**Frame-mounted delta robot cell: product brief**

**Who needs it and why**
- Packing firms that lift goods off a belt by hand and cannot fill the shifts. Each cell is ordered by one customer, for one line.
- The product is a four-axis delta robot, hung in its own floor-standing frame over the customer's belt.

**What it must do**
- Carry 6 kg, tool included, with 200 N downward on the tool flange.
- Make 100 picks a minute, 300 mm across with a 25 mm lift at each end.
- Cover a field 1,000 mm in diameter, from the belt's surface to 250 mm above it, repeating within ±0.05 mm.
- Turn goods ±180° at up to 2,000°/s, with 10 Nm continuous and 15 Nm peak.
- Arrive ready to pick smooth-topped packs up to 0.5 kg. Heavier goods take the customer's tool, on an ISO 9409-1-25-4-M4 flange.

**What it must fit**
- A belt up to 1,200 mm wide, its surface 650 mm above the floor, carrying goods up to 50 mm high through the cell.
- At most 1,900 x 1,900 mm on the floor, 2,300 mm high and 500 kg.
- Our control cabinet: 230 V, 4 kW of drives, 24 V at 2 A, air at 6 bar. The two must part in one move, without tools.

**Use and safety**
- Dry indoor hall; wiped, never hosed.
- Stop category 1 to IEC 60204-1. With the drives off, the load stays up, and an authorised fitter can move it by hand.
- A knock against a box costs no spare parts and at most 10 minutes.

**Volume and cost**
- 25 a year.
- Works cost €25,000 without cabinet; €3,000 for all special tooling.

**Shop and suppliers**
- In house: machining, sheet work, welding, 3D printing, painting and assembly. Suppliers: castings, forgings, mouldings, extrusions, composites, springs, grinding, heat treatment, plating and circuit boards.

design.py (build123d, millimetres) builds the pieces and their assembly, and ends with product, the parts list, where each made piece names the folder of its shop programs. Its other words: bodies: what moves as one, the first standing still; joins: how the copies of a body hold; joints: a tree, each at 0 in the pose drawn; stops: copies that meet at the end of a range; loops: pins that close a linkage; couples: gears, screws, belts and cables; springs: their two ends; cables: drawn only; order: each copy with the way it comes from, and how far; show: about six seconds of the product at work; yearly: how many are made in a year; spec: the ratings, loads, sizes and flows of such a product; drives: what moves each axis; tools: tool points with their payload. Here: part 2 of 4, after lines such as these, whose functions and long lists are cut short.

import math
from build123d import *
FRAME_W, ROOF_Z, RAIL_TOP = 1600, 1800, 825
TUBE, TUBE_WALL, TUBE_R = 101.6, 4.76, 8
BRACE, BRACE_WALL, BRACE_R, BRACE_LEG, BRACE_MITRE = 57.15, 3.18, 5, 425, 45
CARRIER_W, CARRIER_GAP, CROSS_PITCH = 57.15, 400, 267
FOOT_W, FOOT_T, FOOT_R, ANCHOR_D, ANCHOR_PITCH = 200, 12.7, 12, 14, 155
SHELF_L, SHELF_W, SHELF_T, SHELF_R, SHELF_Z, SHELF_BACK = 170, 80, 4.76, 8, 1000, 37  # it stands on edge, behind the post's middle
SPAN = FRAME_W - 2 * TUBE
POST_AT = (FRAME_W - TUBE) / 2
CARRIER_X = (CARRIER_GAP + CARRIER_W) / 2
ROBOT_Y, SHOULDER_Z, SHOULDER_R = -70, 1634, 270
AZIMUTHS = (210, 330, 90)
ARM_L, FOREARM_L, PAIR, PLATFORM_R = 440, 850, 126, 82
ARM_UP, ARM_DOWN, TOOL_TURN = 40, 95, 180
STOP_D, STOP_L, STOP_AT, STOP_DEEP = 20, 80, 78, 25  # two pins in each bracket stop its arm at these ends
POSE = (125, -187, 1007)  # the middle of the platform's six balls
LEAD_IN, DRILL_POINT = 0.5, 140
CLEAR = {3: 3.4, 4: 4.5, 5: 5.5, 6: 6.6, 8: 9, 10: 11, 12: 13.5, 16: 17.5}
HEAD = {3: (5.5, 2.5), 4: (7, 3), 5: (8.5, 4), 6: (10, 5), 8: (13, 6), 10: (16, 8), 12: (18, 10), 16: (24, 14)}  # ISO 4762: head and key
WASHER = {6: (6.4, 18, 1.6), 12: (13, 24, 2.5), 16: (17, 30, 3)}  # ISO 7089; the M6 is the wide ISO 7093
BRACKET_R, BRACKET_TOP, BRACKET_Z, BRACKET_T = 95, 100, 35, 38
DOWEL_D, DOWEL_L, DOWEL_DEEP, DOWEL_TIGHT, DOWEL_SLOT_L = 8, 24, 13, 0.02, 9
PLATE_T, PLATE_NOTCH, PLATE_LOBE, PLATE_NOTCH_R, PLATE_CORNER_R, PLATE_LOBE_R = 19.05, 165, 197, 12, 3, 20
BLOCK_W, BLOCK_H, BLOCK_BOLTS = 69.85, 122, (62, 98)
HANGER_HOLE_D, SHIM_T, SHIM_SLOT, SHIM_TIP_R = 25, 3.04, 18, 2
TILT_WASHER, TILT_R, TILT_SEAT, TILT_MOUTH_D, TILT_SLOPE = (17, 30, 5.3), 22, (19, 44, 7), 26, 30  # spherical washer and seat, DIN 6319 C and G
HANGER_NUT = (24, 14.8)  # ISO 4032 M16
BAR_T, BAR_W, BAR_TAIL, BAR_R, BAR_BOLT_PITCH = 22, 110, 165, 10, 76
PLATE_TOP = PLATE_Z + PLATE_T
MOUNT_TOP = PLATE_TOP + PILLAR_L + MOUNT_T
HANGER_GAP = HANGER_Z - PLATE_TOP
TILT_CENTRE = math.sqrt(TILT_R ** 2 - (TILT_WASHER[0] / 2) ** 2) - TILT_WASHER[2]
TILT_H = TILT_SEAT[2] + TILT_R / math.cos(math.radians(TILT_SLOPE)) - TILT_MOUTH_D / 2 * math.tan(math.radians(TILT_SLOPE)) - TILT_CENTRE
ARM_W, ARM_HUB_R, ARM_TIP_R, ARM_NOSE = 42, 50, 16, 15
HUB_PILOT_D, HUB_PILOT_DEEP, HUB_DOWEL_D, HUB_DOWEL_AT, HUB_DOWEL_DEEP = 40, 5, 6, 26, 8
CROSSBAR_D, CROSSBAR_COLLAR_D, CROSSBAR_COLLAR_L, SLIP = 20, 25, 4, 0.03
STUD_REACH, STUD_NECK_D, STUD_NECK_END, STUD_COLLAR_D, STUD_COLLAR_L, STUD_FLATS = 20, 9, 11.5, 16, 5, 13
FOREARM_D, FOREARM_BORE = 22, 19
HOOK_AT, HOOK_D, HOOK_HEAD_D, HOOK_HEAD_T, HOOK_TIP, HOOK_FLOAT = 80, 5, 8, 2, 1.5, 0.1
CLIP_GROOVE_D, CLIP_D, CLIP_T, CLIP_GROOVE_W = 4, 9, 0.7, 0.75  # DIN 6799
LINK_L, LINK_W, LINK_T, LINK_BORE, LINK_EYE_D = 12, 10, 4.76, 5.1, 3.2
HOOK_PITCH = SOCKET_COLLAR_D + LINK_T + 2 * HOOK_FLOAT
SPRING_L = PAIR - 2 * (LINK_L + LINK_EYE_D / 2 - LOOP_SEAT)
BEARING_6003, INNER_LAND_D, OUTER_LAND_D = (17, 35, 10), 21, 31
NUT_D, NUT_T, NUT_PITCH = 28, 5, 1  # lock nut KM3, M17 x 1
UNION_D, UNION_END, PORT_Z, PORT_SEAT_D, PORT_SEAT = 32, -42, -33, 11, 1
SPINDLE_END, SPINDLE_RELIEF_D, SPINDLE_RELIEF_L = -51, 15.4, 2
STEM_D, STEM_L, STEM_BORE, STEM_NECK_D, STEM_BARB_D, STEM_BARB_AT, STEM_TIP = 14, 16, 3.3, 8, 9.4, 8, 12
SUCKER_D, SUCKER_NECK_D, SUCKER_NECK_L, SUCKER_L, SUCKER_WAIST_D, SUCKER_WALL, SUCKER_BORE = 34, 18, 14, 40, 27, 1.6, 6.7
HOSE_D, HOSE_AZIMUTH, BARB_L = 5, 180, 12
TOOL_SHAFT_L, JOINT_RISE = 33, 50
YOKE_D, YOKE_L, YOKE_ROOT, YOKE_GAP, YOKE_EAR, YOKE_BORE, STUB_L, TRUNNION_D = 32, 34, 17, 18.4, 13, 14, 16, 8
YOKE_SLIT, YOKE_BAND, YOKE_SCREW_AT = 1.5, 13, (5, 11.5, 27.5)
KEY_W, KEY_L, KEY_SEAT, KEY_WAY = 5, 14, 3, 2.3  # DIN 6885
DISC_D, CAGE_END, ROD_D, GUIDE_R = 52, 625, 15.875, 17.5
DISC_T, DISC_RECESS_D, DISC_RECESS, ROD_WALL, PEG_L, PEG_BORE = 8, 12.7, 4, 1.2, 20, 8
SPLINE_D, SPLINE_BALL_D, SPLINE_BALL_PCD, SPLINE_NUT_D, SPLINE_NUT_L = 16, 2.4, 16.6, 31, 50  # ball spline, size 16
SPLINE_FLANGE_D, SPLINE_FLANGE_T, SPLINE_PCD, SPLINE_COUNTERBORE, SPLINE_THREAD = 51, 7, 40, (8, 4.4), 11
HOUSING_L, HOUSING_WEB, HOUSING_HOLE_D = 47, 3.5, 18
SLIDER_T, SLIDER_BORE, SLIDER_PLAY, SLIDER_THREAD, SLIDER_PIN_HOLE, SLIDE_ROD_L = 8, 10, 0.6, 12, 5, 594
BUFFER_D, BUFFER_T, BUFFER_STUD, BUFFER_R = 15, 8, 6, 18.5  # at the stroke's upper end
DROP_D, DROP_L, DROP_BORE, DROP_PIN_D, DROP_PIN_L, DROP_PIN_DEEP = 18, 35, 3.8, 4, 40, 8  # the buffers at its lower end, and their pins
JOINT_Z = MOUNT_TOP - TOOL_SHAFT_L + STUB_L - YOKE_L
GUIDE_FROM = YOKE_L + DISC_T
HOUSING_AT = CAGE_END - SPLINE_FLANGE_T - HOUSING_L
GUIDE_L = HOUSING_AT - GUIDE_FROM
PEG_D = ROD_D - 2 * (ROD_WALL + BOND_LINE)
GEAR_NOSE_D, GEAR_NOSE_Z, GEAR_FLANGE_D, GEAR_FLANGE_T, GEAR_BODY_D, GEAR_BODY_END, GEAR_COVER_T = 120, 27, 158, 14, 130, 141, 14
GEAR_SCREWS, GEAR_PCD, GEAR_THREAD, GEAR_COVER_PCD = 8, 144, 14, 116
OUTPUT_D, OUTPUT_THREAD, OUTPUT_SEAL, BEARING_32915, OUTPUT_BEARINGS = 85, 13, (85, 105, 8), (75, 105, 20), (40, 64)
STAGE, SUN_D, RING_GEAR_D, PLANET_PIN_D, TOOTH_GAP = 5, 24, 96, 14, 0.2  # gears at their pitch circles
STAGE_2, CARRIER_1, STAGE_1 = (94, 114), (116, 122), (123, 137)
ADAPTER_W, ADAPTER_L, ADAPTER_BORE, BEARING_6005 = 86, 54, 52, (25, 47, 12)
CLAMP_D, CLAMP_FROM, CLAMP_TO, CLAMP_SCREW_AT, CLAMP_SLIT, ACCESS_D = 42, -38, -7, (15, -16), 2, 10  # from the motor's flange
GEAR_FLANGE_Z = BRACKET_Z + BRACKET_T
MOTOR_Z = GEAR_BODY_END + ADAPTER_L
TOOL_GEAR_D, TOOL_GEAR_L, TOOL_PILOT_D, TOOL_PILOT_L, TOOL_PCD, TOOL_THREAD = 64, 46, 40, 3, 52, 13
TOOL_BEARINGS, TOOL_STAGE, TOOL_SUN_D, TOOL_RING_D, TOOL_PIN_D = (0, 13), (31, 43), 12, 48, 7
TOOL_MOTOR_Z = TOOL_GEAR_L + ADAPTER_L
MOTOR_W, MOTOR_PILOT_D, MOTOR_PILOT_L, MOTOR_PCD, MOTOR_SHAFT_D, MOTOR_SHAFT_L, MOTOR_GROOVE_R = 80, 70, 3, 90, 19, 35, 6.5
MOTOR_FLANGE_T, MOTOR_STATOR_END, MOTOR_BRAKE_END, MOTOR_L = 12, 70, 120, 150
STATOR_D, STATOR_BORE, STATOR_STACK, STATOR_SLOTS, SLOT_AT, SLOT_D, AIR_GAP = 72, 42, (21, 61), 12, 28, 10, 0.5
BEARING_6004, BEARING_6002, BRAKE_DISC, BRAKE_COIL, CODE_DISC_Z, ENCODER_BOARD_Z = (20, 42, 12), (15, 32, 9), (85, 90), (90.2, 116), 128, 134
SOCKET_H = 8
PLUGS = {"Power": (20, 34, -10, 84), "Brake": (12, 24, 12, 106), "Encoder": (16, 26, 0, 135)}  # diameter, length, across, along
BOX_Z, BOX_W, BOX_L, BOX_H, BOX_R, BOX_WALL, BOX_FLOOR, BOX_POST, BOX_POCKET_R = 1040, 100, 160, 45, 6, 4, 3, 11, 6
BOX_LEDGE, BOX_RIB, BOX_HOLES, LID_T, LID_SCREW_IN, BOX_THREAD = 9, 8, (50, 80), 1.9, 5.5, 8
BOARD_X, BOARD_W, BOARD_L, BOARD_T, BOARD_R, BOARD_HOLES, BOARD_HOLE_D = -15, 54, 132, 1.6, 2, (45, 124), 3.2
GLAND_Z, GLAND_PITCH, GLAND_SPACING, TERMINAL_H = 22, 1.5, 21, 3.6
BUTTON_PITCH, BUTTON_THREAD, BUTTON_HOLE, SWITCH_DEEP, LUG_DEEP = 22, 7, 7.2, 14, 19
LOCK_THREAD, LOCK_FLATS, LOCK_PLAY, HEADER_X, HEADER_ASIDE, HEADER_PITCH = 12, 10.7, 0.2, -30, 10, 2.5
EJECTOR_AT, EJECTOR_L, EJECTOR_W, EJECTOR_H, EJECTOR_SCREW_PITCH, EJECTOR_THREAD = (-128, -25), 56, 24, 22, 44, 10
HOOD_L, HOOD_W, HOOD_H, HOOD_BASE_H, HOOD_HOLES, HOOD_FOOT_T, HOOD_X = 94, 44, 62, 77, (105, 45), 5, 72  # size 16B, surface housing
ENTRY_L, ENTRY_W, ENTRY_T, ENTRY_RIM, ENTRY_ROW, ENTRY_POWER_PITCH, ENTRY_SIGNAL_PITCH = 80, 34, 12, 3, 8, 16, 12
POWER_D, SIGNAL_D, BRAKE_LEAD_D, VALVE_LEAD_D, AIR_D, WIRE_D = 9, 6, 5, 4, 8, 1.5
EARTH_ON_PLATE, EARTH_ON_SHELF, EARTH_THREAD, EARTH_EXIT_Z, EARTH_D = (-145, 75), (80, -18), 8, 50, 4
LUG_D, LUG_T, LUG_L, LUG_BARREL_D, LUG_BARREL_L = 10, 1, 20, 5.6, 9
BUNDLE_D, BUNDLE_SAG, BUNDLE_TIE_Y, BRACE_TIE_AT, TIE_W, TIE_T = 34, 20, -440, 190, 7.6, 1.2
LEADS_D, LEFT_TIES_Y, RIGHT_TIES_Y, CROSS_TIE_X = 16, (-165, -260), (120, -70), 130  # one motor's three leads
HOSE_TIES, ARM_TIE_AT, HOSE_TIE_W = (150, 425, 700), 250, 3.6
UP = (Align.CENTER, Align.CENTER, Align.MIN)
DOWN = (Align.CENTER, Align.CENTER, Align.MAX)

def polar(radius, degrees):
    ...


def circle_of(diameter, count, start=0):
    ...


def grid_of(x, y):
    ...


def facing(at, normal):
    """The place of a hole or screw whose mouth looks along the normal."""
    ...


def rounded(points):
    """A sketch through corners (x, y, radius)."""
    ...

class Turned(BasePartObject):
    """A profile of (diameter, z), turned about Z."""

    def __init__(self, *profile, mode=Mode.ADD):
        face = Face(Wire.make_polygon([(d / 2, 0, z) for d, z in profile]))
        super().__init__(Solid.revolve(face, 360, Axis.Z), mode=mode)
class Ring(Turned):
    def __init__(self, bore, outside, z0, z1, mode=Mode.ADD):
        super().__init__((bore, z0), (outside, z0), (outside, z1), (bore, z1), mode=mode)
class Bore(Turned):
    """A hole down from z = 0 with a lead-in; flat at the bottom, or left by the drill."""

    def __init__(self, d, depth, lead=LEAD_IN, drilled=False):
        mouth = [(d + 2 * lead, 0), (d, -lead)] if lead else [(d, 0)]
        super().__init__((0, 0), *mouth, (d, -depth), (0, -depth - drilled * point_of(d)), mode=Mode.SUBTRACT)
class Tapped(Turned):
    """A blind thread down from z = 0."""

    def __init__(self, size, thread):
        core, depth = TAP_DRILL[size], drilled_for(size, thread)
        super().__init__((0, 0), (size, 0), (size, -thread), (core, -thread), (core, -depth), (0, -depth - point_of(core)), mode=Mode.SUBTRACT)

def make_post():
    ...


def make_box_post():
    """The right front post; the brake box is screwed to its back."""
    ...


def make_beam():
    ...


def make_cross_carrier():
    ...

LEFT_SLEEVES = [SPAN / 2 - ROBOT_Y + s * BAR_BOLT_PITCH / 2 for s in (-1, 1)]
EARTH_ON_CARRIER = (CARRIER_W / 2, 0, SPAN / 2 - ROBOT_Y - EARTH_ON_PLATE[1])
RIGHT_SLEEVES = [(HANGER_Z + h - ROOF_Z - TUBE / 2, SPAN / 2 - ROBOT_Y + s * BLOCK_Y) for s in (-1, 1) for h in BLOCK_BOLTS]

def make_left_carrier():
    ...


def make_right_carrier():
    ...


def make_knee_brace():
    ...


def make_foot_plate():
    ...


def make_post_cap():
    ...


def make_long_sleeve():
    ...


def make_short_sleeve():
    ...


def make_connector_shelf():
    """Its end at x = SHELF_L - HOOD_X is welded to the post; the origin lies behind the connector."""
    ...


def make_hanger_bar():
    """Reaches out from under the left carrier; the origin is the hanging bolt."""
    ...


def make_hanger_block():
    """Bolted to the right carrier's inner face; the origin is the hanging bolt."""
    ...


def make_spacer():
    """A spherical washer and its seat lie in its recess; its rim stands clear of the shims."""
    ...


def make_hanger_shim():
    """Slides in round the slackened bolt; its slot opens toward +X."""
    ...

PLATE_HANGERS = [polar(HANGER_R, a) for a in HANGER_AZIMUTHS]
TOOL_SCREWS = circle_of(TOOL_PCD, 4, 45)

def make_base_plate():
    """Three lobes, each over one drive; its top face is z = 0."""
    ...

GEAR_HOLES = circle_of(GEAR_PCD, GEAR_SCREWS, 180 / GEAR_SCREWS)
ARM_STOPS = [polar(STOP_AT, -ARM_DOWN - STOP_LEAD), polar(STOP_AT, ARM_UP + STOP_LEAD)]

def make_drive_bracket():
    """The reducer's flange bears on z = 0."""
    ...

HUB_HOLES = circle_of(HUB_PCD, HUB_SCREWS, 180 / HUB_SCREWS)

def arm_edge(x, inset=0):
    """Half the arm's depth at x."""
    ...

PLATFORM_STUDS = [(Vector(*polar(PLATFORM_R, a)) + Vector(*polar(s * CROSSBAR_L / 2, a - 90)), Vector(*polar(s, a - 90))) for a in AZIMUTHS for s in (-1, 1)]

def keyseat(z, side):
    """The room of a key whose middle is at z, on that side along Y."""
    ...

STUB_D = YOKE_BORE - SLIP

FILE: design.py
def make_suction_cup():
    """Bellows cup, two and a half folds; its neck begins at z = 0, and is stretched over the stem."""
    fold = (SUCKER_L - SUCKER_NECK_L - 3) / 4
    skin = [(SUCKER_WAIST_D if k % 2 else SUCKER_D, -SUCKER_NECK_L - 3 - k * fold) for k in range(5)]
    with BuildPart() as cup:
        Turned((SUCKER_BORE, 0), (SUCKER_NECK_D, 0), (SUCKER_NECK_D, -SUCKER_NECK_L), (SUCKER_D - 2, -SUCKER_NECK_L), *skin,
               *[(d - 2 * SUCKER_WALL, z) for d, z in skin[::-1]], (STEM_BARB_D + 1, skin[0][1]), (STEM_BARB_D + 1, -STEM_BARB_AT), (SUCKER_BORE, -STEM_BARB_AT))
    return cup.part


def make_hose_barb():
    with BuildPart() as barb:
        with BuildSketch():
            RegularPolygon(4, 6, major_radius=False)
        extrude(amount=3)
        Turned((0, -4), (5, -4), (5, 3), (3.6, 3), (3.6, 8), (4.4, 8), (3.2, BARB_L), (0, BARB_L))
        Hole(1.2)
    return barb.part


def make_lock_nut():
    with BuildPart() as nut:
        Turned((BEARING_6003[0], 0), (INNER_LAND_D + 1, 0), (NUT_D, 1.5), (NUT_D, NUT_T), (BEARING_6003[0], NUT_T))
        with PolarLocations(NUT_D / 2, 4):
            Box(4, 4, NUT_T, align=UP, mode=Mode.SUBTRACT)
    return nut.part


# ---------------------------------------------------------------- telescopic shaft

PEGS, BUFFERS, SPLINE_HOLES = circle_of(2 * GUIDE_R, 3), circle_of(2 * BUFFER_R, 3, 60), circle_of(SPLINE_PCD, 4, 45)


def pegged_disc(length):
    """A round body below z = 0, with a peg above it for each guide rod."""
    with BuildPart() as disc:
        Cylinder(DISC_D / 2, length, align=DOWN)
        chamfer(disc.edges().sort_by(Axis.Z)[0], LEAD_IN)
        with Locations(*PEGS):
            Turned((0, 0), (PEG_D, 0), (PEG_D, PEG_L - LEAD_IN), (PEG_D - 2 * LEAD_IN, PEG_L), (0, PEG_L))
    return disc.part


def make_top_disc():
    with BuildPart() as disc:
        add(pegged_disc(DISC_T))
        Ring(0, STUB_D, -DISC_T - STUB_L, -DISC_T)
        chamfer(disc.edges().sort_by(Axis.Z)[0], LEAD_IN)
        add(keyseat(-DISC_T - STUB_L / 2, -1), mode=Mode.SUBTRACT)
        Bore(DISC_RECESS_D, DISC_RECESS, 0)  # for the head of the slider's screw, when the buffers give
        with Locations(*PEGS):
            Hole(PEG_BORE / 2)  # vents the tube while its glue sets
        with Locations(*BUFFERS):
            Hole(4 / 2)
    return disc.part


def make_bottom_disc():
    """Houses the spline's nut, whose flange is screwed to its end."""
    with BuildPart() as disc:
        add(pegged_disc(HOUSING_L))
        Bore(HOUSING_HOLE_D, HOUSING_L, 0)
        with Locations(*BUFFERS):
            Bore(DROP_PIN_D - DOWEL_TIGHT, DROP_PIN_DEEP, drilled=True)
        with Locations(facing((0, 0, -HOUSING_L), (0, 0, -1))):
            Bore(SPLINE_NUT_D, HOUSING_L - HOUSING_WEB)
        with Locations(*[facing((x, y, -HOUSING_L), (0, 0, -1)) for x, y in SPLINE_HOLES]):
            Tapped(4, SPLINE_THREAD)
    return disc.part


def make_guide_rod():
    """A tube. The three are ground to one length, and bonded on their pegs with the spline in place as a mandrel."""
    with BuildPart() as rod:
        Ring(ROD_D - 2 * ROD_WALL, ROD_D, 0, GUIDE_L)
    return rod.part


def slider_slots():
    with BuildSketch() as slots:
        with PolarLocations(GUIDE_R + DISC_D / 4, len(PEGS)):
            SlotCenterToCenter(DISC_D / 2, ROD_D + SLIDER_PLAY)
    return slots.sketch


def make_slider():
    """The telescope's stop plate, in bearing bronze; its lobes bear 16 kN together. It steadies the spline's free end, runs clear of the guide rods, and carries no torque."""
    with BuildPart() as slider:
        Cylinder(DISC_D / 2, SLIDER_T, align=UP)
        chamfer(slider.edges().filter_by(GeomType.CIRCLE), LEAD_IN)
        Hole(SLIDER_BORE / 2)
        with Locations(*BUFFERS):
            Hole(SLIDER_PIN_HOLE / 2)  # passes over a drop buffer's pin
        extrude(slider_slots(), SLIDER_T, mode=Mode.SUBTRACT)
    return slider.part


def make_buffer():
    """Its stud points down from z = 0."""
    with BuildPart() as buffer:
        Cylinder(BUFFER_D / 2, BUFFER_T, align=UP)
        Cylinder(4 / 2, BUFFER_STUD, align=DOWN)
    return buffer.part


def make_drop_buffer():
    """Grips a pin that keeps it from buckling; it lifts off the pin, and leaves the cage sideways."""
    # The three catch the platform with 6 kg from the top of the workspace, 39 J, in 23 mm and at about 4 kN, which the yokes' clamps and the bearings bear.
    with BuildPart() as buffer:
        Ring(DROP_BORE, DROP_D, 0, DROP_L)
    return buffer.part


def make_sliding_rod():
    """The spline's hardened shaft, with its ends as ordered: the slider's journal from z = 0, and a keyed stub."""
    journal, shoulder = SLIDER_BORE - SLIP, SLIDE_ROD_L - STUB_L
    with BuildPart() as rod:
        Ring(0, SPLINE_D, SLIDER_T, shoulder)
        with PolarLocations(SPLINE_BALL_PCD / 2, 4, 45):
            Hole(SPLINE_BALL_D / 2)
        Ring(0, journal, 0, SLIDER_T)
        Ring(0, STUB_D, shoulder, SLIDE_ROD_L)
        chamfer([rod.edges().sort_by(Axis.Z)[k] for k in (0, -1)], LEAD_IN)
        add(keyseat(shoulder + STUB_L / 2, 1), mode=Mode.SUBTRACT)
        with Locations(facing((0, 0, 0), (0, 0, -1))):
            Tapped(6, SLIDER_THREAD)
    return rod.part


def make_spline_nut():
    start = SPLINE_FLANGE_T - SPLINE_NUT_L
    with BuildPart() as nut:
        Ring(SPLINE_D + 0.1, SPLINE_NUT_D - SLIP, start, 0)
        Ring(SPLINE_D + 0.1, SPLINE_FLANGE_D, 0, SPLINE_FLANGE_T)
        with PolarLocations(SPLINE_BALL_PCD / 2, 4, 45):
            Ring(0, SPLINE_BALL_D - SLIP, start, SPLINE_FLANGE_T)
        with Locations(*[(x, y, SPLINE_FLANGE_T) for x, y in SPLINE_HOLES]):
            Bore(CLEAR[4], SPLINE_FLANGE_T, 0)
            Bore(*SPLINE_COUNTERBORE, 0)
    return nut.part


def make_joint_yoke():
    """Half a universal joint: ears on the X axis, hub toward +Z, with a keyway at -Y and a clamp's slit at +Y."""
    seat, y, z = YOKE_SCREW_AT
    with BuildPart() as yoke:
        with BuildSketch(Plane.YZ):
            Circle(YOKE_EAR / 2)
            Rectangle(YOKE_EAR, YOKE_ROOT, align=(Align.CENTER, Align.MIN))
            with Locations((0, YOKE_ROOT)):
                Rectangle(2 * YOKE_D, YOKE_L - YOKE_ROOT, align=(Align.CENTER, Align.MIN))
        extrude(amount=YOKE_D, both=True)
        Cylinder(YOKE_D / 2, 3 * YOKE_L, rotation=(0, 0, 45), mode=Mode.INTERSECT)
        Box(YOKE_GAP, 2 * YOKE_D, 2 * YOKE_ROOT, mode=Mode.SUBTRACT)
        Cylinder(TRUNNION_D / 2 + 0.02, 2 * YOKE_D, rotation=(0, 90, 0), mode=Mode.SUBTRACT)
        with Locations((0, 0, YOKE_L)):
            Bore(YOKE_BORE, STUB_L)
            Box(KEY_W, YOKE_BORE / 2 + KEY_WAY, STUB_L, align=(Align.CENTER, Align.MAX, Align.MAX), mode=Mode.SUBTRACT)
            Box(YOKE_SLIT, YOKE_D, YOKE_BAND, align=(Align.CENTER, Align.MIN, Align.MAX), mode=Mode.SUBTRACT)
        with Locations((0, 0, YOKE_L - YOKE_BAND)):
            Box(2 * YOKE_D, YOKE_D, YOKE_SLIT, align=(Align.CENTER, Align.MIN, Align.MAX), mode=Mode.SUBTRACT)
        with Locations(facing((YOKE_D / 2, y, z), (1, 0, 0))):
            Bore(HEAD[5][0] + 0.2, YOKE_D / 2 - seat, 0)
            Bore(CLEAR[5], YOKE_D / 2, 0)
            Bore(5, YOKE_D, 0)
    return yoke.part


def make_joint_cross():
    with BuildPart() as cross:
        Box(YOKE_GAP - 0.1, YOKE_GAP - 0.1, YOKE_EAR)
        for turn in ((90, 0, 0), (0, 90, 0)):
            Cylinder(TRUNNION_D / 2, YOKE_D - 1, rotation=turn)
    return cross.part


# ---------------------------------------------------------------- bought drives

MOTOR_HOLES = circle_of(MOTOR_PCD, 4, 45)
PLANET_AT = circle_of((SUN_D + RING_GEAR_D) / 2, 3, 90)
TOOL_PLANET_AT = circle_of((TOOL_SUN_D + TOOL_RING_D) / 2, 3, 90)


def bearing_ring(sizes, outer):
    """Inner ring, or outer ring with its rolling elements and seals."""
    bore, outside, width = sizes
    race = bore + 0.32 * (outside - bore)
    with BuildPart() as ring:
        Ring(*((race + 0.1, outside) if outer else (bore, race)), 0, width)
    return ring.part


def planet(sun, ring, pin, stage):
    with BuildPart() as wheel:
        Ring(pin + 0.06, (ring - sun) / 2 - TOOTH_GAP, 0, stage[1] - stage[0])
        chamfer(wheel.edges().filter_by(GeomType.CIRCLE), LEAD_IN)
    return wheel.part


def make_reducer_housing():
    """Nose, mounting flange and ring gear."""
    seat, flange_end = BEARING_32915[1], GEAR_FLANGE_Z + GEAR_FLANGE_T
    lands = OUTPUT_BEARINGS[0] + BEARING_32915[2], OUTPUT_BEARINGS[1]
    with BuildPart() as housing:
        Turned((seat, GEAR_NOSE_Z), (GEAR_NOSE_D - 2, GEAR_NOSE_Z), (GEAR_NOSE_D - SLIP, GEAR_NOSE_Z + 1), (GEAR_NOSE_D - SLIP, GEAR_FLANGE_Z), (GEAR_FLANGE_D, GEAR_FLANGE_Z),
               (GEAR_FLANGE_D, flange_end - 1), (GEAR_FLANGE_D - 2, flange_end), (GEAR_BODY_D, flange_end), (GEAR_BODY_D, GEAR_BODY_END - 1), (GEAR_BODY_D - 2, GEAR_BODY_END),
               (RING_GEAR_D, GEAR_BODY_END), (RING_GEAR_D, STAGE_2[0] - 1), (seat, STAGE_2[0] - 1), (seat, lands[1]), (seat - 8, lands[1]), (seat - 8, lands[0]), (seat, lands[0]))
        for step in (1, 2):
            z = flange_end + step * (GEAR_BODY_END - flange_end) / 3
            Ring(GEAR_BODY_D - 1.5, GEAR_FLANGE_D, z - 0.75, z + 0.75, mode=Mode.SUBTRACT)
        with Locations(*GEAR_HOLES):
            Hole(CLEAR[6] / 2)
    return housing.part


def motor_adapter(d):
    """Closes a reducer and carries the motor, whose flange lies at z = 0."""
    with BuildPart() as adapter:
        with BuildSketch():
            RectangleRounded(ADAPTER_W, ADAPTER_W, 8)
        extrude(amount=GEAR_COVER_T - ADAPTER_L)
        Ring(0, d, -ADAPTER_L, GEAR_COVER_T - ADAPTER_L)
        Bore(MOTOR_PILOT_D, MOTOR_PILOT_L + 1)
        Bore(ADAPTER_BORE, ADAPTER_L - GEAR_COVER_T, 0)
        Bore(BEARING_6005[1], ADAPTER_L - 2, 0)
        Hole(BEARING_6005[1] / 2 - 3)
        with Locations(*MOTOR_HOLES):
            Tapped(6, GEAR_THREAD)
        with Locations(facing((CLAMP_SCREW_AT[0], -ADAPTER_W / 2, CLAMP_SCREW_AT[1]), (0, -1, 0))):
            Bore(ACCESS_D, ADAPTER_W / 2, 0)
    return adapter.part


def make_reducer_adapter():
    with BuildPart() as adapter:
        add(motor_adapter(GEAR_BODY_D))
        with Locations((0, 0, GEAR_COVER_T - ADAPTER_L)), PolarLocations(GEAR_COVER_PCD / 2, GEAR_SCREWS, 180 / GEAR_SCREWS):
            Cylinder(HEAD[5][0] / 2, 3, align=UP)
    return adapter.part


def make_output_flange():
    """Output flange and second planet carrier."""
    face, journal, back = ARM_W / 2, BEARING_32915[0], OUTPUT_BEARINGS[1] + BEARING_32915[2]
    with BuildPart() as flange:
        Turned((0, face - 4), (HUB_PILOT_D - 1, face - 4), (HUB_PILOT_D - SLIP, face - 3.5), (HUB_PILOT_D - SLIP, face), (OUTPUT_D, face), (OUTPUT_D, OUTPUT_BEARINGS[0]),
               (journal, OUTPUT_BEARINGS[0]), (journal, back), (journal + 8, back), (journal + 8, STAGE_2[0] - 0.5), (SUN_D / 2, STAGE_2[0] - 0.5), (SUN_D / 2, back), (journal - 30, back), (journal - 30, face + 12), (0, face + 12))
        with Locations(*PLANET_AT):
            Ring(0, PLANET_PIN_D, STAGE_2[0] - 0.5, STAGE_2[1] + 0.5)
        with Locations(*[facing((x, y, face), (0, 0, -1)) for x, y in HUB_HOLES]):
            Tapped(5, OUTPUT_THREAD)
        with Locations(facing((HUB_DOWEL_AT, 0, face), (0, 0, -1))):
            Bore(HUB_DOWEL_D, HUB_DOWEL_DEEP + 1)
    return flange.part


def make_output_seal():
    bore, outside, width = OUTPUT_SEAL
    with BuildPart() as seal:
        Turned((bore + 3, 0), (outside, 0), (outside, width), (outside - 4, width), (outside - 4, 2), (bore + 7, 2), (bore + 5, width - 1), (bore + 2, width - 1), (bore - 0.6, width - 3))
    return seal.part


def make_first_carrier():
    """First planet carrier, with the second stage's sun."""
    with BuildPart() as carrier:
        Ring(0, SUN_D - TOOTH_GAP, STAGE_2[0], CARRIER_1[0])
        Ring(0, RING_GEAR_D - 14, *CARRIER_1)
        with Locations(*PLANET_AT):
            Ring(0, PLANET_PIN_D, CARRIER_1[1], STAGE_1[1] + 0.5)
    return carrier.part


def input_hub(sun, start):
    """Sun pinion and slit clamp hub; the motor's flange lies at z = 0."""
    x, z = CLAMP_SCREW_AT
    with BuildPart() as hub:
        Ring(0, sun - TOOTH_GAP, start, 2 - ADAPTER_L)
        Ring(0, BEARING_6005[0], 2 - ADAPTER_L, GEAR_COVER_T - ADAPTER_L)
        Ring(0, BEARING_6005[0] + 6, GEAR_COVER_T - ADAPTER_L, CLAMP_FROM)
        Ring(0, CLAMP_D, CLAMP_FROM, CLAMP_TO)
        with Locations((0, 0, CLAMP_TO)):
            Bore(MOTOR_SHAFT_D, CLAMP_TO + MOTOR_SHAFT_L + 1)
            Box(CLAMP_D, CLAMP_SLIT, CLAMP_TO + MOTOR_SHAFT_L - 3, align=(Align.MIN, Align.CENTER, Align.MAX), mode=Mode.SUBTRACT)
        with Locations(facing((x, -CLAMP_D / 2, z), (0, -1, 0))):
            Bore(HEAD[5][0] + 0.5, CLAMP_D / 2 - 6, 0)
            Bore(CLEAR[5], CLAMP_D / 2, 0)
            Bore(5, CLAMP_D, 0)
    return hub.part


def make_input_hub():
    return input_hub(SUN_D, STAGE_1[0] - MOTOR_Z)


def make_tool_input_hub():
    return input_hub(TOOL_SUN_D, TOOL_STAGE[0] - TOOL_MOTOR_Z)


def make_tool_reducer_housing():
    seat = BEARING_6003[1]
    with BuildPart() as housing:
        Turned((seat - 6, -TOOL_PILOT_L), (TOOL_PILOT_D - 1, -TOOL_PILOT_L), (TOOL_PILOT_D - SLIP, LEAD_IN - TOOL_PILOT_L), (TOOL_PILOT_D - SLIP, 0), (TOOL_GEAR_D, 0), (TOOL_GEAR_D, TOOL_GEAR_L),
               (TOOL_RING_D, TOOL_GEAR_L), (TOOL_RING_D, TOOL_BEARINGS[1] + BEARING_6003[2]), (seat, TOOL_BEARINGS[1] + BEARING_6003[2]), (seat, 0), (seat - 6, 0))
        with Locations(*[facing((x, y, 0), (0, 0, -1)) for x, y in TOOL_SCREWS]):
            Tapped(5, TOOL_THREAD)
    return housing.part


def make_tool_output_shaft():
    tip, back = -TOOL_SHAFT_L, TOOL_BEARINGS[1] + BEARING_6003[2]
    with BuildPart() as shaft:
        Turned((0, tip), (STUB_D - 1, tip), (STUB_D, tip + LEAD_IN), (STUB_D, tip + STUB_L), (BEARING_6003[0], tip + STUB_L), (BEARING_6003[0], back), (BEARING_6003[0] + 4, back),
               (BEARING_6003[0] + 4, back + 1), (TOOL_RING_D - 6, back + 1), (TOOL_RING_D - 6, TOOL_STAGE[0] - 0.5), (0, TOOL_STAGE[0] - 0.5))
        with Locations(*TOOL_PLANET_AT):
            Ring(0, TOOL_PIN_D, TOOL_STAGE[0] - 0.5, TOOL_STAGE[1] + 0.5)
        add(keyseat(tip + STUB_L / 2, -1), mode=Mode.SUBTRACT)
    return shaft.part


def motor_shell(z0, z1, *sockets):
    """A length of the motor's square body, grooved at the corners for the key, with its sockets."""
    with BuildPart() as shell:
        with BuildSketch(Plane.XY.offset(z0)):
            Rectangle(MOTOR_W, MOTOR_W)
            with PolarLocations(MOTOR_PCD / 2 + MOTOR_GROOVE_R, 4, 45):
                RectangleRounded(4 * MOTOR_GROOVE_R, 3 * MOTOR_GROOVE_R, MOTOR_GROOVE_R, mode=Mode.SUBTRACT)
        extrude(amount=z1 - z0)
        for d, _, x, z in (PLUGS[name] for name in sockets):
            with Locations(facing((x, MOTOR_W / 2, z), (0, 1, 0))):
                Box(d + 2, d + 2, 2, align=UP)
                Cylinder(d / 2 - 2, SOCKET_H, align=UP)
    return shell.part


def make_motor_flange():
    with BuildPart() as flange:
        with BuildSketch():
            RectangleRounded(MOTOR_W, MOTOR_W, 6)
        extrude(amount=MOTOR_FLANGE_T)
        Cylinder((MOTOR_PILOT_D - SLIP) / 2, MOTOR_PILOT_L, align=DOWN)
        Ring(0, BEARING_6004[1], 0, MOTOR_FLANGE_T, mode=Mode.SUBTRACT)
        Hole(BEARING_6004[0] / 2 + 5)
        with Locations(*MOTOR_HOLES):
            Hole(CLEAR[6] / 2)
    return flange.part


def make_motor_frame():
    with BuildPart() as frame:
        add(motor_shell(MOTOR_FLANGE_T, MOTOR_STATOR_END))
        Hole(STATOR_D / 2)
    return frame.part


def make_stator_core():
    with BuildPart() as core:
        Ring(STATOR_BORE, STATOR_D, *STATOR_STACK)
        with PolarLocations(SLOT_AT, STATOR_SLOTS):
            Hole(SLOT_D / 2)
    return core.part


def make_stator_winding():
    with BuildPart() as winding:
        for z in (STATOR_STACK[0] - 6, STATOR_STACK[1]):
            Ring(2 * SLOT_AT - SLOT_D - 2, 2 * SLOT_AT + SLOT_D + 2, z, z + 6)
        with PolarLocations(SLOT_AT, STATOR_SLOTS):
            Ring(0, SLOT_D - 0.2, *STATOR_STACK)
    return winding.part


def make_rotor():
    front, rear = BEARING_6004[0], BEARING_6002[0]
    with BuildPart() as rotor:
        Turned((0, -MOTOR_SHAFT_L), (MOTOR_SHAFT_D - 2, -MOTOR_SHAFT_L), (MOTOR_SHAFT_D, 1 - MOTOR_SHAFT_L), (MOTOR_SHAFT_D, -MOTOR_PILOT_L), (front, -MOTOR_PILOT_L), (front, MOTOR_FLANGE_T),
               (front + 5, MOTOR_FLANGE_T), (front + 5, MOTOR_STATOR_END - 2), (rear + 4, MOTOR_STATOR_END - 2), (rear + 4, MOTOR_STATOR_END), (rear, MOTOR_STATOR_END), (rear, BRAKE_COIL[1]),
               (8, BRAKE_COIL[1]), (8, CODE_DISC_Z + 2), (0, CODE_DISC_Z + 2))
        Ring(0, STATOR_BORE - 2 * AIR_GAP, *STATOR_STACK)
    return rotor.part


def make_brake_housing():
    with BuildPart() as housing:
        add(motor_shell(MOTOR_STATOR_END, MOTOR_BRAKE_END, "Power", "Brake"))
        Ring(0, BEARING_6002[1], MOTOR_STATOR_END, MOTOR_STATOR_END + BEARING_6002[2], mode=Mode.SUBTRACT)
        Ring(0, STATOR_D - 4, BRAKE_DISC[0] - 0.2, MOTOR_BRAKE_END, mode=Mode.SUBTRACT)
        Hole(BEARING_6002[1] / 2 - 3)
    return housing.part


def make_brake_disc():
    with BuildPart() as disc:
        Ring(BEARING_6002[0], STATOR_D - 12, *BRAKE_DISC)
    return disc.part


def make_brake_magnet():
    """Armature, springs and 24 V coil."""
    with BuildPart() as magnet:
        Ring(BEARING_6002[0] + 12, STATOR_D - 4, *BRAKE_COIL)
        Ring(BEARING_6002[0] + 20, STATOR_D, BRAKE_COIL[0] + 4, BRAKE_COIL[0] + 4.5, mode=Mode.SUBTRACT)
    return magnet.part


def make_encoder_cover():
    with BuildPart() as cover:
        add(motor_shell(MOTOR_BRAKE_END, MOTOR_L, "Encoder"))
        Turned((0, MOTOR_BRAKE_END), (STATOR_D - 4, MOTOR_BRAKE_END), (STATOR_D - 4, ENCODER_BOARD_Z + BOARD_T), (STATOR_D - 12, ENCODER_BOARD_Z + BOARD_T),
               (STATOR_D - 12, MOTOR_L - 3), (0, MOTOR_L - 3), mode=Mode.SUBTRACT)
    return cover.part


def make_code_disc():
    with BuildPart() as disc:
        Ring(8, 16, CODE_DISC_Z - 5, CODE_DISC_Z)
        Ring(8, STATOR_BORE, CODE_DISC_Z, CODE_DISC_Z + 1.5)
    return disc.part


def make_encoder_board():
    with BuildPart() as board:
        Ring(0, STATOR_D - 4, ENCODER_BOARD_Z, ENCODER_BOARD_Z + BOARD_T)
        with Locations((0, STATOR_BORE / 2 - 5, ENCODER_BOARD_Z)):
            Box(10, 8, 3.5, align=DOWN)
        with Locations((0, 0, ENCODER_BOARD_Z + BOARD_T)):
            Box(14, 14, 1.6, align=UP)
    return board.part


def motor_plug(name):
    """Keyed round plug; it screws onto its socket."""
    d, length, _, _ = PLUGS[name]
    with BuildPart() as plug:
        Turned((d - 4, 2), (d, 2), (d, length / 2), (d - 2, length / 2), (d - 2, length - 4), (d - 6, length), (0, length), (0, SOCKET_H), (d - 4, SOCKET_H))
    return plug.part


# ---------------------------------------------------------------- electrics and air

LID_SCREWS = grid_of(BOX_W - 2 * LID_SCREW_IN, BOX_L - 2 * LID_SCREW_IN)
BOARD_SCREWS = [(BOARD_X + a * BOARD_HOLES[0] / 2, b * BOARD_HOLES[1] / 2) for a in (-1, 1) for b in (-1, 0, 1)]
GLANDS = [(2.5 - k) * GLAND_SPACING for k in range(6)]  # from the top: four brakes, control, valve
LOCK_AT, *BUTTONS = [(BOARD_X, (2 - k) * BUTTON_PITCH) for k in range(5)]
POWER_ENTRIES = [(POWER_D, (k - 1.5) * ENTRY_POWER_PITCH, -ENTRY_ROW) for k in range(4)]
*ENCODER_ENTRIES, AIR_ENTRY, CONTROL_ENTRY = [(AIR_D if k == 4 else SIGNAL_D, (k - 2.5) * ENTRY_SIGNAL_PITCH, ENTRY_ROW) for k in range(6)]


def box_outline():
    with BuildSketch() as outline:
        RectangleRounded(BOX_W, BOX_L, BOX_R)
    return outline.sketch

def box_pocket():
    """Its cut corners leave posts for the lid's screws."""
    x, y = BOX_W / 2 - BOX_WALL, BOX_L / 2 - BOX_WALL
    corner = [(x, y - BOX_POST), (x - BOX_POST, y)]
    return rounded([(a * px, b * py, BOX_POCKET_R) for a, b in ((1, 1), (-1, 1), (-1, -1), (1, -1)) for px, py in corner[::a * b]])


def box_wells():
    """They leave three ledges for the board."""
    pitch = BOARD_HOLES[1] / 2
    with BuildSketch() as wells:
        with GridLocations(0, pitch, 1, 2):
            RectangleRounded(BOX_W - 2 * BOX_WALL - 1, pitch - BOX_RIB, BOX_POCKET_R)
    return wells.sketch


def make_brake_box():
    with BuildPart() as box:
        extrude(box_outline(), BOX_H)
        extrude(box_pocket().moved(Pos(0, 0, BOX_LEDGE)), BOX_H, dir=(0, 0, 1), mode=Mode.SUBTRACT)
        extrude(box_wells().moved(Pos(0, 0, BOX_FLOOR)), BOX_LEDGE, mode=Mode.SUBTRACT)
        with Locations(*[(x, y, BOX_H) for x, y in LID_SCREWS]):
            Tapped(3, BOX_THREAD)
        with Locations(*BOARD_SCREWS):
            Hole(3 / 2)
        with Locations(*grid_of(*BOX_HOLES)):
            Hole(CLEAR[4] / 2)
        with Locations(*[facing((BOX_W / 2, y, GLAND_Z), (1, 0, 0)) for y in GLANDS]):
            Bore(12, 3 * BOX_WALL, 0)
    return box.part


def lock_section(play=0):
    """Two flats keep the key switch from turning."""
    with BuildSketch() as section:
        Circle((LOCK_THREAD + play) / 2)
        Rectangle(LOCK_FLATS + play, 2 * LOCK_THREAD, mode=Mode.INTERSECT)
    return section.sketch


def make_box_lid():
    with BuildPart() as lid:
        extrude(box_outline(), LID_T)
        with Locations(*LID_SCREWS):
            Hole(CLEAR[3] / 2)
        with Locations(*BUTTONS):
            Hole(BUTTON_HOLE / 2)
        extrude(lock_section(LOCK_PLAY).moved(Pos(*LOCK_AT)), LID_T, mode=Mode.SUBTRACT)
    return lid.part


def make_brake_board():
    with BuildPart() as board:
        with BuildSketch():
            with Locations((BOARD_X, 0)):
                RectangleRounded(BOARD_W, BOARD_L, BOARD_R)
            with Locations(*BOARD_SCREWS):
                Circle(BOARD_HOLE_D / 2, mode=Mode.SUBTRACT)
        extrude(amount=BOARD_T)
    return board.part


def switch_lugs():
    with BuildPart() as lugs:
        with Locations((0, -2, -SWITCH_DEEP), (0, 2, -SWITCH_DEEP)):
            Box(2, 0.6, LUG_DEEP - SWITCH_DEEP, align=DOWN)
    return lugs.part


def make_release_button():
    with BuildPart() as button:
        Turned((0, -SWITCH_DEEP), (9.5, -SWITCH_DEEP), (9.5, -LID_T), (BUTTON_THREAD, -LID_T), (BUTTON_THREAD, 4), (4, 4), (4, 8), (0, 8))
        add(switch_lugs())
    return button.part


def make_key_switch():
    with BuildPart() as lock:
        extrude(lock_section(), -SWITCH_DEEP)
        Turned((0, 0), (LOCK_THREAD + 4, 0), (LOCK_THREAD + 4, 2), (LOCK_THREAD + 2, 3), (0, 3))
        Box(1.5, 6, 20, mode=Mode.SUBTRACT)
        add(switch_lugs())
    return lock.part


def panel_nut(d):
    with BuildPart() as nut:
        with BuildSketch():
            RegularPolygon(d / 2 + 1, 6, major_radius=False)
            Circle(d / 2, mode=Mode.SUBTRACT)
        extrude(amount=2)
    return nut.part


def make_cable_gland():
    with BuildPart() as gland:
        Turned((0, -8), (12, -8), (12, 5.5), (16.7, 5.5), (16.7, 16), (12, 22), (0, 22))
        with BuildSketch():
            RegularPolygon(7.5, 6, major_radius=False)
        extrude(amount=3.5)
        Hole(6.5 / 2)
    return gland.part


def make_vacuum_ejector():
    """Venturi body with its solenoid on top, supply and vacuum ports behind, and a silencer."""
    with BuildPart() as ejector:
        Box(EJECTOR_L, EJECTOR_W, EJECTOR_H, align=UP)
        with Locations((0, 0, EJECTOR_H)):
            Box(EJECTOR_L / 2, EJECTOR_W - 4, EJECTOR_H - 4, align=UP)
        fillet(ejector.edges().filter_by(Axis.Z), 2)
        with Locations(*[facing((x, EJECTOR_W / 2, EJECTOR_H / 2), (0, 1, 0)) for x in (-10, 10)]):
            Cylinder(6.5, 12, align=UP)
        with Locations(facing((EJECTOR_L / 2, 0, EJECTOR_H / 2), (1, 0, 0))):
            Cylinder(6, 20, align=UP)
        with Locations(*[(s * EJECTOR_SCREW_PITCH / 2, 0) for s in (-1, 1)]):
            Hole(CLEAR[4] / 2)
    return ejector.part


def entry_frame():
    """The rim round an entry seal, standing on z = 0."""
    with BuildPart() as frame:
        with BuildSketch():
            RectangleRounded(ENTRY_L + 2 * ENTRY_RIM, ENTRY_W + 2 * ENTRY_RIM, 2 + ENTRY_RIM)
            RectangleRounded(ENTRY_L, ENTRY_W, 2, mode=Mode.SUBTRACT)
        extrude(amount=ENTRY_T)
    return frame.part


def make_entry_seal():
    """Grips and seals each line in a hole of its own: power in one row, signals and air in the other."""
    with BuildPart() as seal:
        with BuildSketch():
            RectangleRounded(ENTRY_L, ENTRY_W, 2)
            for d, x, y in (*POWER_ENTRIES, *ENCODER_ENTRIES, AIR_ENTRY, CONTROL_ENTRY):
                with Locations((x, y)):
                    Circle(d / 2, mode=Mode.SUBTRACT)
        extrude(amount=ENTRY_T)
    return seal.part


BASE_ENTRY = Pos(0, HOOD_W / 2, HOOD_BASE_H / 2) * Rot(-90, 0, 0)
HOOD_ENTRY = Pos(0, -HOOD_W / 2, HOOD_H / 2) * Rot(90, 0, 0)


def make_connector_base():
    """The fixed half, with the pin inserts: the robot's own loom enters at +Y, and the frame's earth lead at +X."""
    with BuildPart() as base:
        with BuildSketch():
            RectangleRounded(HOOD_HOLES[0] + 12, HOOD_HOLES[1] + 12, 4)
        extrude(amount=HOOD_FOOT_T)
        with BuildSketch():
            RectangleRounded(HOOD_L, HOOD_W, 4)
        extrude(amount=HOOD_BASE_H)
        with Locations(BASE_ENTRY):
            add(entry_frame())
            Box(ENTRY_L - 4, ENTRY_W - 4, HOOD_W - 4, align=DOWN, mode=Mode.SUBTRACT)
        with Locations(facing((HOOD_L / 2, 0, EARTH_EXIT_Z), (1, 0, 0))):
            Cylinder(7.5, 7.5, align=UP)
        with Locations(*grid_of(*HOOD_HOLES)):
            Hole(CLEAR[5] / 2)
    return base.part


def make_earth_lug():
    """Ring terminal; its barrel points along +X."""
    with BuildPart() as lug:
        Cylinder(LUG_D / 2, LUG_T, align=UP)
        Box(LUG_L - LUG_BARREL_L / 2, LUG_BARREL_D - 1, LUG_T, align=(Align.MIN, Align.CENTER, Align.MIN))
        Hole(5.3 / 2)
        with Locations(facing((LUG_L, 0, LUG_BARREL_D / 2), (1, 0, 0))):
            Cylinder(LUG_BARREL_D / 2, LUG_BARREL_L, align=DOWN)
    return lug.part


def make_earth_washer():
    with BuildPart() as ring:
        Ring(5.3, LUG_D, 0, LUG_T)
    return ring.part


def make_connector_hood():
    """The free half, with the socket inserts: the cabinet's cables enter at -Y, and come away with it."""
    with BuildPart() as hood:
        with BuildSketch():
            RectangleRounded(HOOD_L, HOOD_W, 4)
        extrude(amount=HOOD_H)
        chamfer(hood.faces().sort_by(Axis.Z)[-1].edges(), 1.5)
        with Locations(HOOD_ENTRY):
            add(entry_frame())
            Box(ENTRY_L - 4, ENTRY_W - 4, HOOD_W - 4, align=DOWN, mode=Mode.SUBTRACT)
    return hood.part


def cable_tie(circles, width):
    """Drawn tight round the corners of a member and what is tied to it, each given as (x, y, radius)."""
    with BuildPart() as tie:
        with BuildSketch():
            add(belt_round([(x, y, r + TIE_T) for x, y, r in circles]))
            add(belt_round(circles), mode=Mode.SUBTRACT)
        extrude(amount=width / 2, both=True)
    return tie.part


def make_brace_tie():
    c = BRACE / 2 - BRACE_R
    return cable_tie([(-c, -c, BRACE_R), (c, -c, BRACE_R), (BUNDLE_SAG, (BRACE + BUNDLE_D) / 2, BUNDLE_D / 2), (-c, c, BRACE_R)], TIE_W)


def carrier_tie(bundle):
    a, b, c, d = [(x, y, TUBE_R) for x, y in grid_of(CARRIER_W - 2 * TUBE_R, TUBE - 2 * TUBE_R)]
    return cable_tie([a, b, c, (0, (TUBE + bundle) / 2, bundle / 2), d], TIE_W)


def make_arm_tie():
    a, b, c, d = [(x, y, 0.1) for x, y in grid_of(2 * arm_edge(ARM_TIE_AT - HOSE_TIE_W / 2) - 0.1, ARM_W - 0.1)]
    return cable_tie([a, b, c, (0, (ARM_W + HOSE_D) / 2 + 1, HOSE_D / 2 + 1), d], HOSE_TIE_W)


def make_forearm_tie():
    return cable_tie([(0, 0, FOREARM_D / 2), (-(FOREARM_D + HOSE_D) / 2 - 1, 0, HOSE_D / 2 + 1)], HOSE_TIE_W)


def belt_round(circles):
    """The face within a band drawn anticlockwise round circles (x, y, radius)."""
    runs = []
    for (x0, y0, r0), (x1, y1, r1) in zip(circles, circles[1:] + circles[:1]):
        normal = math.degrees(math.atan2(y1 - y0, x1 - x0) - math.acos((r0 - r1) / math.hypot(x1 - x0, y1 - y0)))
        runs.append((Vector(x0, y0) + Vector(*polar(r0, normal)), Vector(x1, y1) + Vector(*polar(r1, normal))))
    edges = []
    for (a, b), (c, _) in zip(runs, runs[1:] + runs[:1]):
        edges += [Edge.make_line(a, b), Edge.make_tangent_arc(b, b - a, c)]
    return Face(Wire(edges))


# ---------------------------------------------------------------- standard parts

def cap_screw(d, length):
    head, key = HEAD[d]
    tip = min(0.6, 0.12 * d)
    with BuildPart() as screw:
        Turned((0, -length), (d - 2 * tip, -length), (d, tip - length), (d, 0), (head, 0), (head, 0.9 * d), (0.9 * head, d), (0, d))
        with BuildSketch(Plane.XY.offset(d)):
            RegularPolygon(key / 2, 6, major_radius=False)
        extrude(amount=-0.55 * d, mode=Mode.SUBTRACT)
    return screw.part


def washer(size):
    with BuildPart() as ring:
        Ring(*WASHER[size][:2], 0, WASHER[size][2])
    return ring.part


def make_spherical_washer():
    """Its flat face is z = 0, and its ball face lies below."""
    bore, outside, height = TILT_WASHER
    with BuildPart() as ring:
        Ring(bore, outside, -height - 1, 0)
        with Locations((0, 0, TILT_CENTRE)):
            Sphere(TILT_R, mode=Mode.INTERSECT)
    return ring.part


def make_conical_seat():
    bore, outside, height = TILT_SEAT
    with BuildPart() as ring:
        Turned((bore, 0), (outside, 0), (outside, height), (TILT_MOUTH_D, height), (bore, height - (TILT_MOUTH_D - bore) / 2 * math.tan(math.radians(TILT_SLOPE))))
    return ring.part


def make_hanger_nut():
    flats, height = HANGER_NUT
    with BuildPart() as nut:
        with BuildSketch():
            RegularPolygon(flats / 2, 6, major_radius=False)
        extrude(amount=height)
        Turned((16, 0), (flats - 1, 0), (flats + 6, 2), (flats + 6, height - 2), (flats - 1, height), (16, height), mode=Mode.INTERSECT)
    return nut.part


def dowel(d, length):
    with BuildPart() as pin:
        Cylinder(d / 2, length, align=UP)
        chamfer(pin.edges().filter_by(GeomType.CIRCLE), 0.6)
    return pin.part


def make_pin_clip():
    """Open toward +X."""
    with BuildPart() as clip:
        Ring(CLIP_GROOVE_D, CLIP_D, 0, CLIP_T)
        Box(CLIP_D, 0.84 * CLIP_GROOVE_D, 3 * CLIP_T, align=(Align.MIN, Align.CENTER, Align.CENTER), mode=Mode.SUBTRACT)
    return clip.part


# ---------------------------------------------------------------- the pose

CENTRE = Vector(0, ROBOT_Y, 0)
X, Y, Z = Vector(1, 0, 0), Vector(0, 1, 0), Vector(0, 0, 1)


def droop(azimuth, platform):
    """Degrees below level at which this arm stands, for the platform at that point."""
    reach = Vector(platform) - CENTRE - Z * SHOULDER_Z
    out = reach.dot(Vector(*polar(1, azimuth))) + PLATFORM_R - SHOULDER_R
    side = reach.dot(Vector(*polar(1, azimuth - 90)))
    far = math.hypot(out, reach.Z)
    return math.degrees(math.atan2(-reach.Z, out) - math.acos((ARM_L ** 2 + far ** 2 + side ** 2 - FOREARM_L ** 2) / (2 * ARM_L * far)))


def frame_at(origin, x, z):
    z = Vector(z).normalized()
    return Plane(origin=origin, x_dir=Vector(x) - z * z.dot(Vector(x)), z_dir=z).location


def point(place, *at):
    return (place * Pos(*at)).position


def way(place, *along):
    return point(place, *along) - place.position


DROOP = [droop(a, POSE) for a in AZIMUTHS]
ARM_RANGES = [[angle - ARM_DOWN, angle + ARM_UP] for angle in DROOP]
SHOULDERS = [frame_at(CENTRE + Vector(*polar(SHOULDER_R, a), SHOULDER_Z), polar(1, a), polar(1, a - 90)) for a in AZIMUTHS]
AXES = [way(s, 0, 0, 1) for s in SHOULDERS]
ARMS = [s * Rot(0, 0, -angle) for s, angle in zip(SHOULDERS, DROOP)]
PLATFORM = Pos(*POSE)
INWARD = [AXES[k] * -s for k in range(3) for s in (-1, 1)]
ELBOW_BALLS = [point(arm, ARM_L, 0, s * PAIR / 2) for arm in ARMS for s in (-1, 1)]
WRIST_BALLS = [Vector(POSE) + at + out * STUD_REACH for at, out in PLATFORM_STUDS]
SOCKETS = [frame_at(a, inward, b - a) for e, w, inward in zip(ELBOW_BALLS, WRIST_BALLS, INWARD) for a, b in ((e, w), (w, e))]
PINS = [s * Pos(0, 0, HOOK_AT) * Rot(-90, 0, 0) for s in SOCKETS]
LINKS = [frame_at(point(pin, 0, 0, (s * HOOK_PITCH - LINK_T) / 2), INWARD[n // 2], way(pin, 0, 0, 1)) for n, pin in enumerate(PINS) for s in (-1, 1)]
SPRING_ENDS = [(k, point(SOCKETS[4 * k + end], 0, s * HOOK_PITCH / 2, HOOK_AT)) for k in range(3) for end in (0, 1) for s in (-1, 1)]

UPPER_JOINT, LOWER_JOINT = CENTRE + Z * JOINT_Z, Vector(POSE) + Z * JOINT_RISE
SHAFT_WAY, SHAFT_L = (LOWER_JOINT - UPPER_JOINT).normalized(), (LOWER_JOINT - UPPER_JOINT).length
LEVEL_PIN = Z.cross(SHAFT_WAY).normalized()
SLANT_PIN = SHAFT_WAY.cross(LEVEL_PIN)
SHAFT = frame_at(UPPER_JOINT, SLANT_PIN, SHAFT_WAY)  # both yokes of the shaft lie in one plane, so that the joints' ripples cancel
SLIDER_AT = SHAFT_L - YOKE_L + STUB_L - SLIDE_ROD_L
SLIDE_RANGE = [GUIDE_FROM + BUFFER_T - SLIDER_AT, HOUSING_AT - DROP_L - SLIDER_T - SLIDER_AT]
DISCS = [SHAFT * Pos(0, 0, GUIDE_FROM), SHAFT * Pos(0, 0, HOUSING_AT) * Rot(180, 0, 0)]
SPLINE_NUT = SHAFT * Pos(0, 0, CAGE_END - SPLINE_FLANGE_T)
SLIDER_END = SHAFT * facing((0, 0, SLIDER_AT), (0, 0, -1))
YOKES = [frame_at(UPPER_JOINT, LEVEL_PIN, Z), SHAFT, frame_at(LOWER_JOINT, SLANT_PIN, -SHAFT_WAY), frame_at(LOWER_JOINT, LEVEL_PIN, -Z)]
SPINDLE = frame_at(POSE, LEVEL_PIN, Z)
STEM = SPINDLE * Pos(0, 0, SPINDLE_END)
UNION = PLATFORM * Rot(0, 0, HOSE_AZIMUTH)
BARB = UNION * facing((UNION_D / 2 - PORT_SEAT, 0, PORT_Z), (1, 0, 0))

BASE = Pos(0, ROBOT_Y, PLATE_TOP)
MOUNT = Pos(0, ROBOT_Y, MOUNT_TOP)
TOOL_OUTPUT = frame_at(MOUNT.position, LEVEL_PIN, Z)
MOTORS = [*[s * Pos(0, 0, MOTOR_Z) for s in SHOULDERS], MOUNT * Rot(0, 0, 180) * Pos(0, 0, TOOL_MOTOR_Z)]
BOX = frame_at((POST_AT, -SPAN / 2, BOX_Z), -X, Y)
EJECTOR = BASE * Pos(*EJECTOR_AT)
SHELF = frame_at((SPAN / 2 - SHELF_L + HOOD_X, SHELF_BACK - POST_AT, SHELF_Z), X, -Y)  # the loom comes down into the base; the hood pulls off toward the cabinet
HOOD = SHELF * Pos(0, 0, SHELF_T + HOOD_BASE_H)
LOOM_ENTRY = SHELF * Pos(0, 0, SHELF_T) * BASE_ENTRY
SIDES = [Rot(0, 0, a) * Pos(0, -POST_AT, 0) for a in (0, 90, 180, 270)]
CORNERS = grid_of(2 * POST_AT, 2 * POST_AT)
KNEE = (BRACE_LEG - BRACE / 2 / math.sin(math.radians(BRACE_MITRE))) / 2
BRACES = [side * frame_at((s * (SPAN / 2 - KNEE), 0, ROOF_Z - KNEE), (s, 0, 1), (s, 0, -1)) for side in SIDES for s in (-1, 1)]
LEFT_CARRIER, RIGHT_CARRIER = (frame_at((s * CARRIER_X, SPAN / 2, ROOF_Z + TUBE / 2), X, -Y) for s in (-1, 1))
CROSS_CARRIERS = [frame_at((-CARRIER_GAP / 2, ROBOT_Y + s * CROSS_PITCH / 2, ROOF_Z + TUBE / 2), Y, X) for s in (-1, 1)]
LONG_SLEEVES = [LEFT_CARRIER * facing((0, -TUBE / 2, z), (0, 1, 0)) for z in LEFT_SLEEVES]
SHORT_SLEEVES = [RIGHT_CARRIER * facing((-CARRIER_W / 2, y, z), (1, 0, 0)) for y, z in RIGHT_SLEEVES]
CARRIER_WASHERS = [*[s * Pos(0, 0, TUBE) for s in LONG_SLEEVES], *[s * Pos(0, 0, CARRIER_W) for s in SHORT_SLEEVES]]
HANGERS = [BASE * Pos(x, y) for x, y in PLATE_HANGERS]
SHIMS = [h * Pos(0, 0, HANGER_GAP - SHIM_T) for h in HANGERS]
TILT_SEATS = [*[shim * Rot(180, 0, 0) for shim in SHIMS], *[h * Pos(0, 0, HANGER_GAP + t) for h, t in zip(HANGERS, (BAR_T, BLOCK_H, BLOCK_H))]]  # under each hanger, then on it
TILT_WASHERS = [seat * Pos(0, 0, TILT_H) for seat in TILT_SEATS]
HANGER_WASHERS = [h * facing((0, 0, -PLATE_T), (0, 0, -1)) for h in HANGERS]
EARTHS = [frame_at(point(BASE, *EARTH_ON_PLATE), -X, Z), frame_at(point(LEFT_CARRIER, *EARTH_ON_CARRIER), -Z, X), frame_at(point(SHELF, *EARTH_ON_SHELF, SHELF_T), Z, -Y)]
SPRINGS = [frame_at(at + AXES[k] * (PAIR - SPRING_L) / 2, way(SOCKETS[4 * k], 0, 1, 0), AXES[k]) for k, at in SPRING_ENDS]
GLAND_PLACES = [BOX * facing((BOX_W / 2, y, GLAND_Z), (1, 0, 0)) for y in GLANDS]
LEAD_TIES = [*[carrier * Pos(0, 0, SPAN / 2 - y) for carrier, row in ((LEFT_CARRIER, LEFT_TIES_Y), (RIGHT_CARRIER, RIGHT_TIES_Y)) for y in row],
             *[carrier * Pos(0, 0, CARRIER_GAP / 2 + CROSS_TIE_X) for carrier in CROSS_CARRIERS]]
BRACE_TIE = BRACES[1] * Pos(0, 0, BRACE_TIE_AT) * Rot(0, 0, 180)
HOSE_FOREARM = SOCKETS[8]
LOCK, *BUTTON_PLACES = [BOX * Pos(x, y, BOX_H + LID_T) for x, y in (LOCK_AT, *BUTTONS)]


def plug_places(name):
    _, _, x, z = PLUGS[name]
    return [m * facing((x, MOTOR_W / 2, z), (0, 1, 0)) for m in MOTORS]


def copies(shape, places):
    return [place * shape for place in places]


def each(places, points):
    return [place * Pos(*at) for place in places for at in points]


if __name__ == "__main__":
    assembly = Compound(children=[
        *copies(make_foot_plate(), [Pos(x, y, 0) for x, y in CORNERS]),  # Foot plate
        *copies(make_post(), [Pos(*CORNERS[k], FOOT_T) for k in (0, 2, 3)]),  # Post
        Pos(*CORNERS[1], FOOT_T) * make_box_post(),  # Box post-1
        *copies(make_post_cap(), [Pos(x, y, ROOF_Z + TUBE) for x, y in CORNERS]),  # Post cap
        *copies(make_beam(), [side * frame_at((-SPAN / 2, 0, z), Y * up, X) for z, up in ((ROOF_Z + TUBE / 2, 1), (RAIL_TOP - TUBE / 2, -1)) for side in SIDES]),  # Beam
        *copies(make_knee_brace(), BRACES),  # Knee brace
        LEFT_CARRIER * make_left_carrier(),  # Left carrier-1
        RIGHT_CARRIER * make_right_carrier(),  # Right carrier-1
        *copies(make_cross_carrier(), CROSS_CARRIERS),  # Cross carrier
        *copies(make_long_sleeve(), LONG_SLEEVES),  # Long sleeve
        *copies(make_short_sleeve(), SHORT_SLEEVES),  # Short sleeve
        SHELF * make_connector_shelf(),  # Connector shelf-1
        HANGERS[0] * Pos(0, 0, HANGER_GAP) * make_hanger_bar(),  # Hanger bar-1
        *copies(make_hanger_block(), each(HANGERS[1:], [(0, 0, HANGER_GAP)])),  # Hanger block
        *copies(washer(12), CARRIER_WASHERS),  # Carrier washer
        *copies(cap_screw(12, 120), each(CARRIER_WASHERS[:2], [(0, 0, WASHER[12][2])])),  # Bar bolt
        *copies(cap_screw(12, 80), each(CARRIER_WASHERS[2:], [(0, 0, WASHER[12][2])])),  # Block bolt
        *copies(make_spacer(), HANGERS),  # Spacer
        *copies(make_hanger_shim(), SHIMS),  # Hanger shim
        *copies(make_conical_seat(), TILT_SEATS),  # Conical seat
        *copies(make_spherical_washer(), TILT_WASHERS),  # Spherical washer
        TILT_WASHERS[3] * cap_screw(16, 100),  # Short hanger bolt-1
        *copies(cap_screw(16, 200), TILT_WASHERS[4:]),  # Long hanger bolt
        *copies(washer(16), HANGER_WASHERS),  # Hanger washer
        *copies(make_hanger_nut(), each(HANGER_WASHERS, [(0, 0, WASHER[16][2])])),  # Hanger nut
        BASE * make_base_plate(),  # Base plate-1
        *copies(make_drive_bracket(), each(SHOULDERS, [(0, 0, GEAR_FLANGE_Z)])),  # Drive bracket
        *copies(dowel(STOP_D, STOP_L), each(SHOULDERS, [(x, y, BRACKET_Z + STOP_DEEP - STOP_L) for x, y in ARM_STOPS])),  # Stop pin
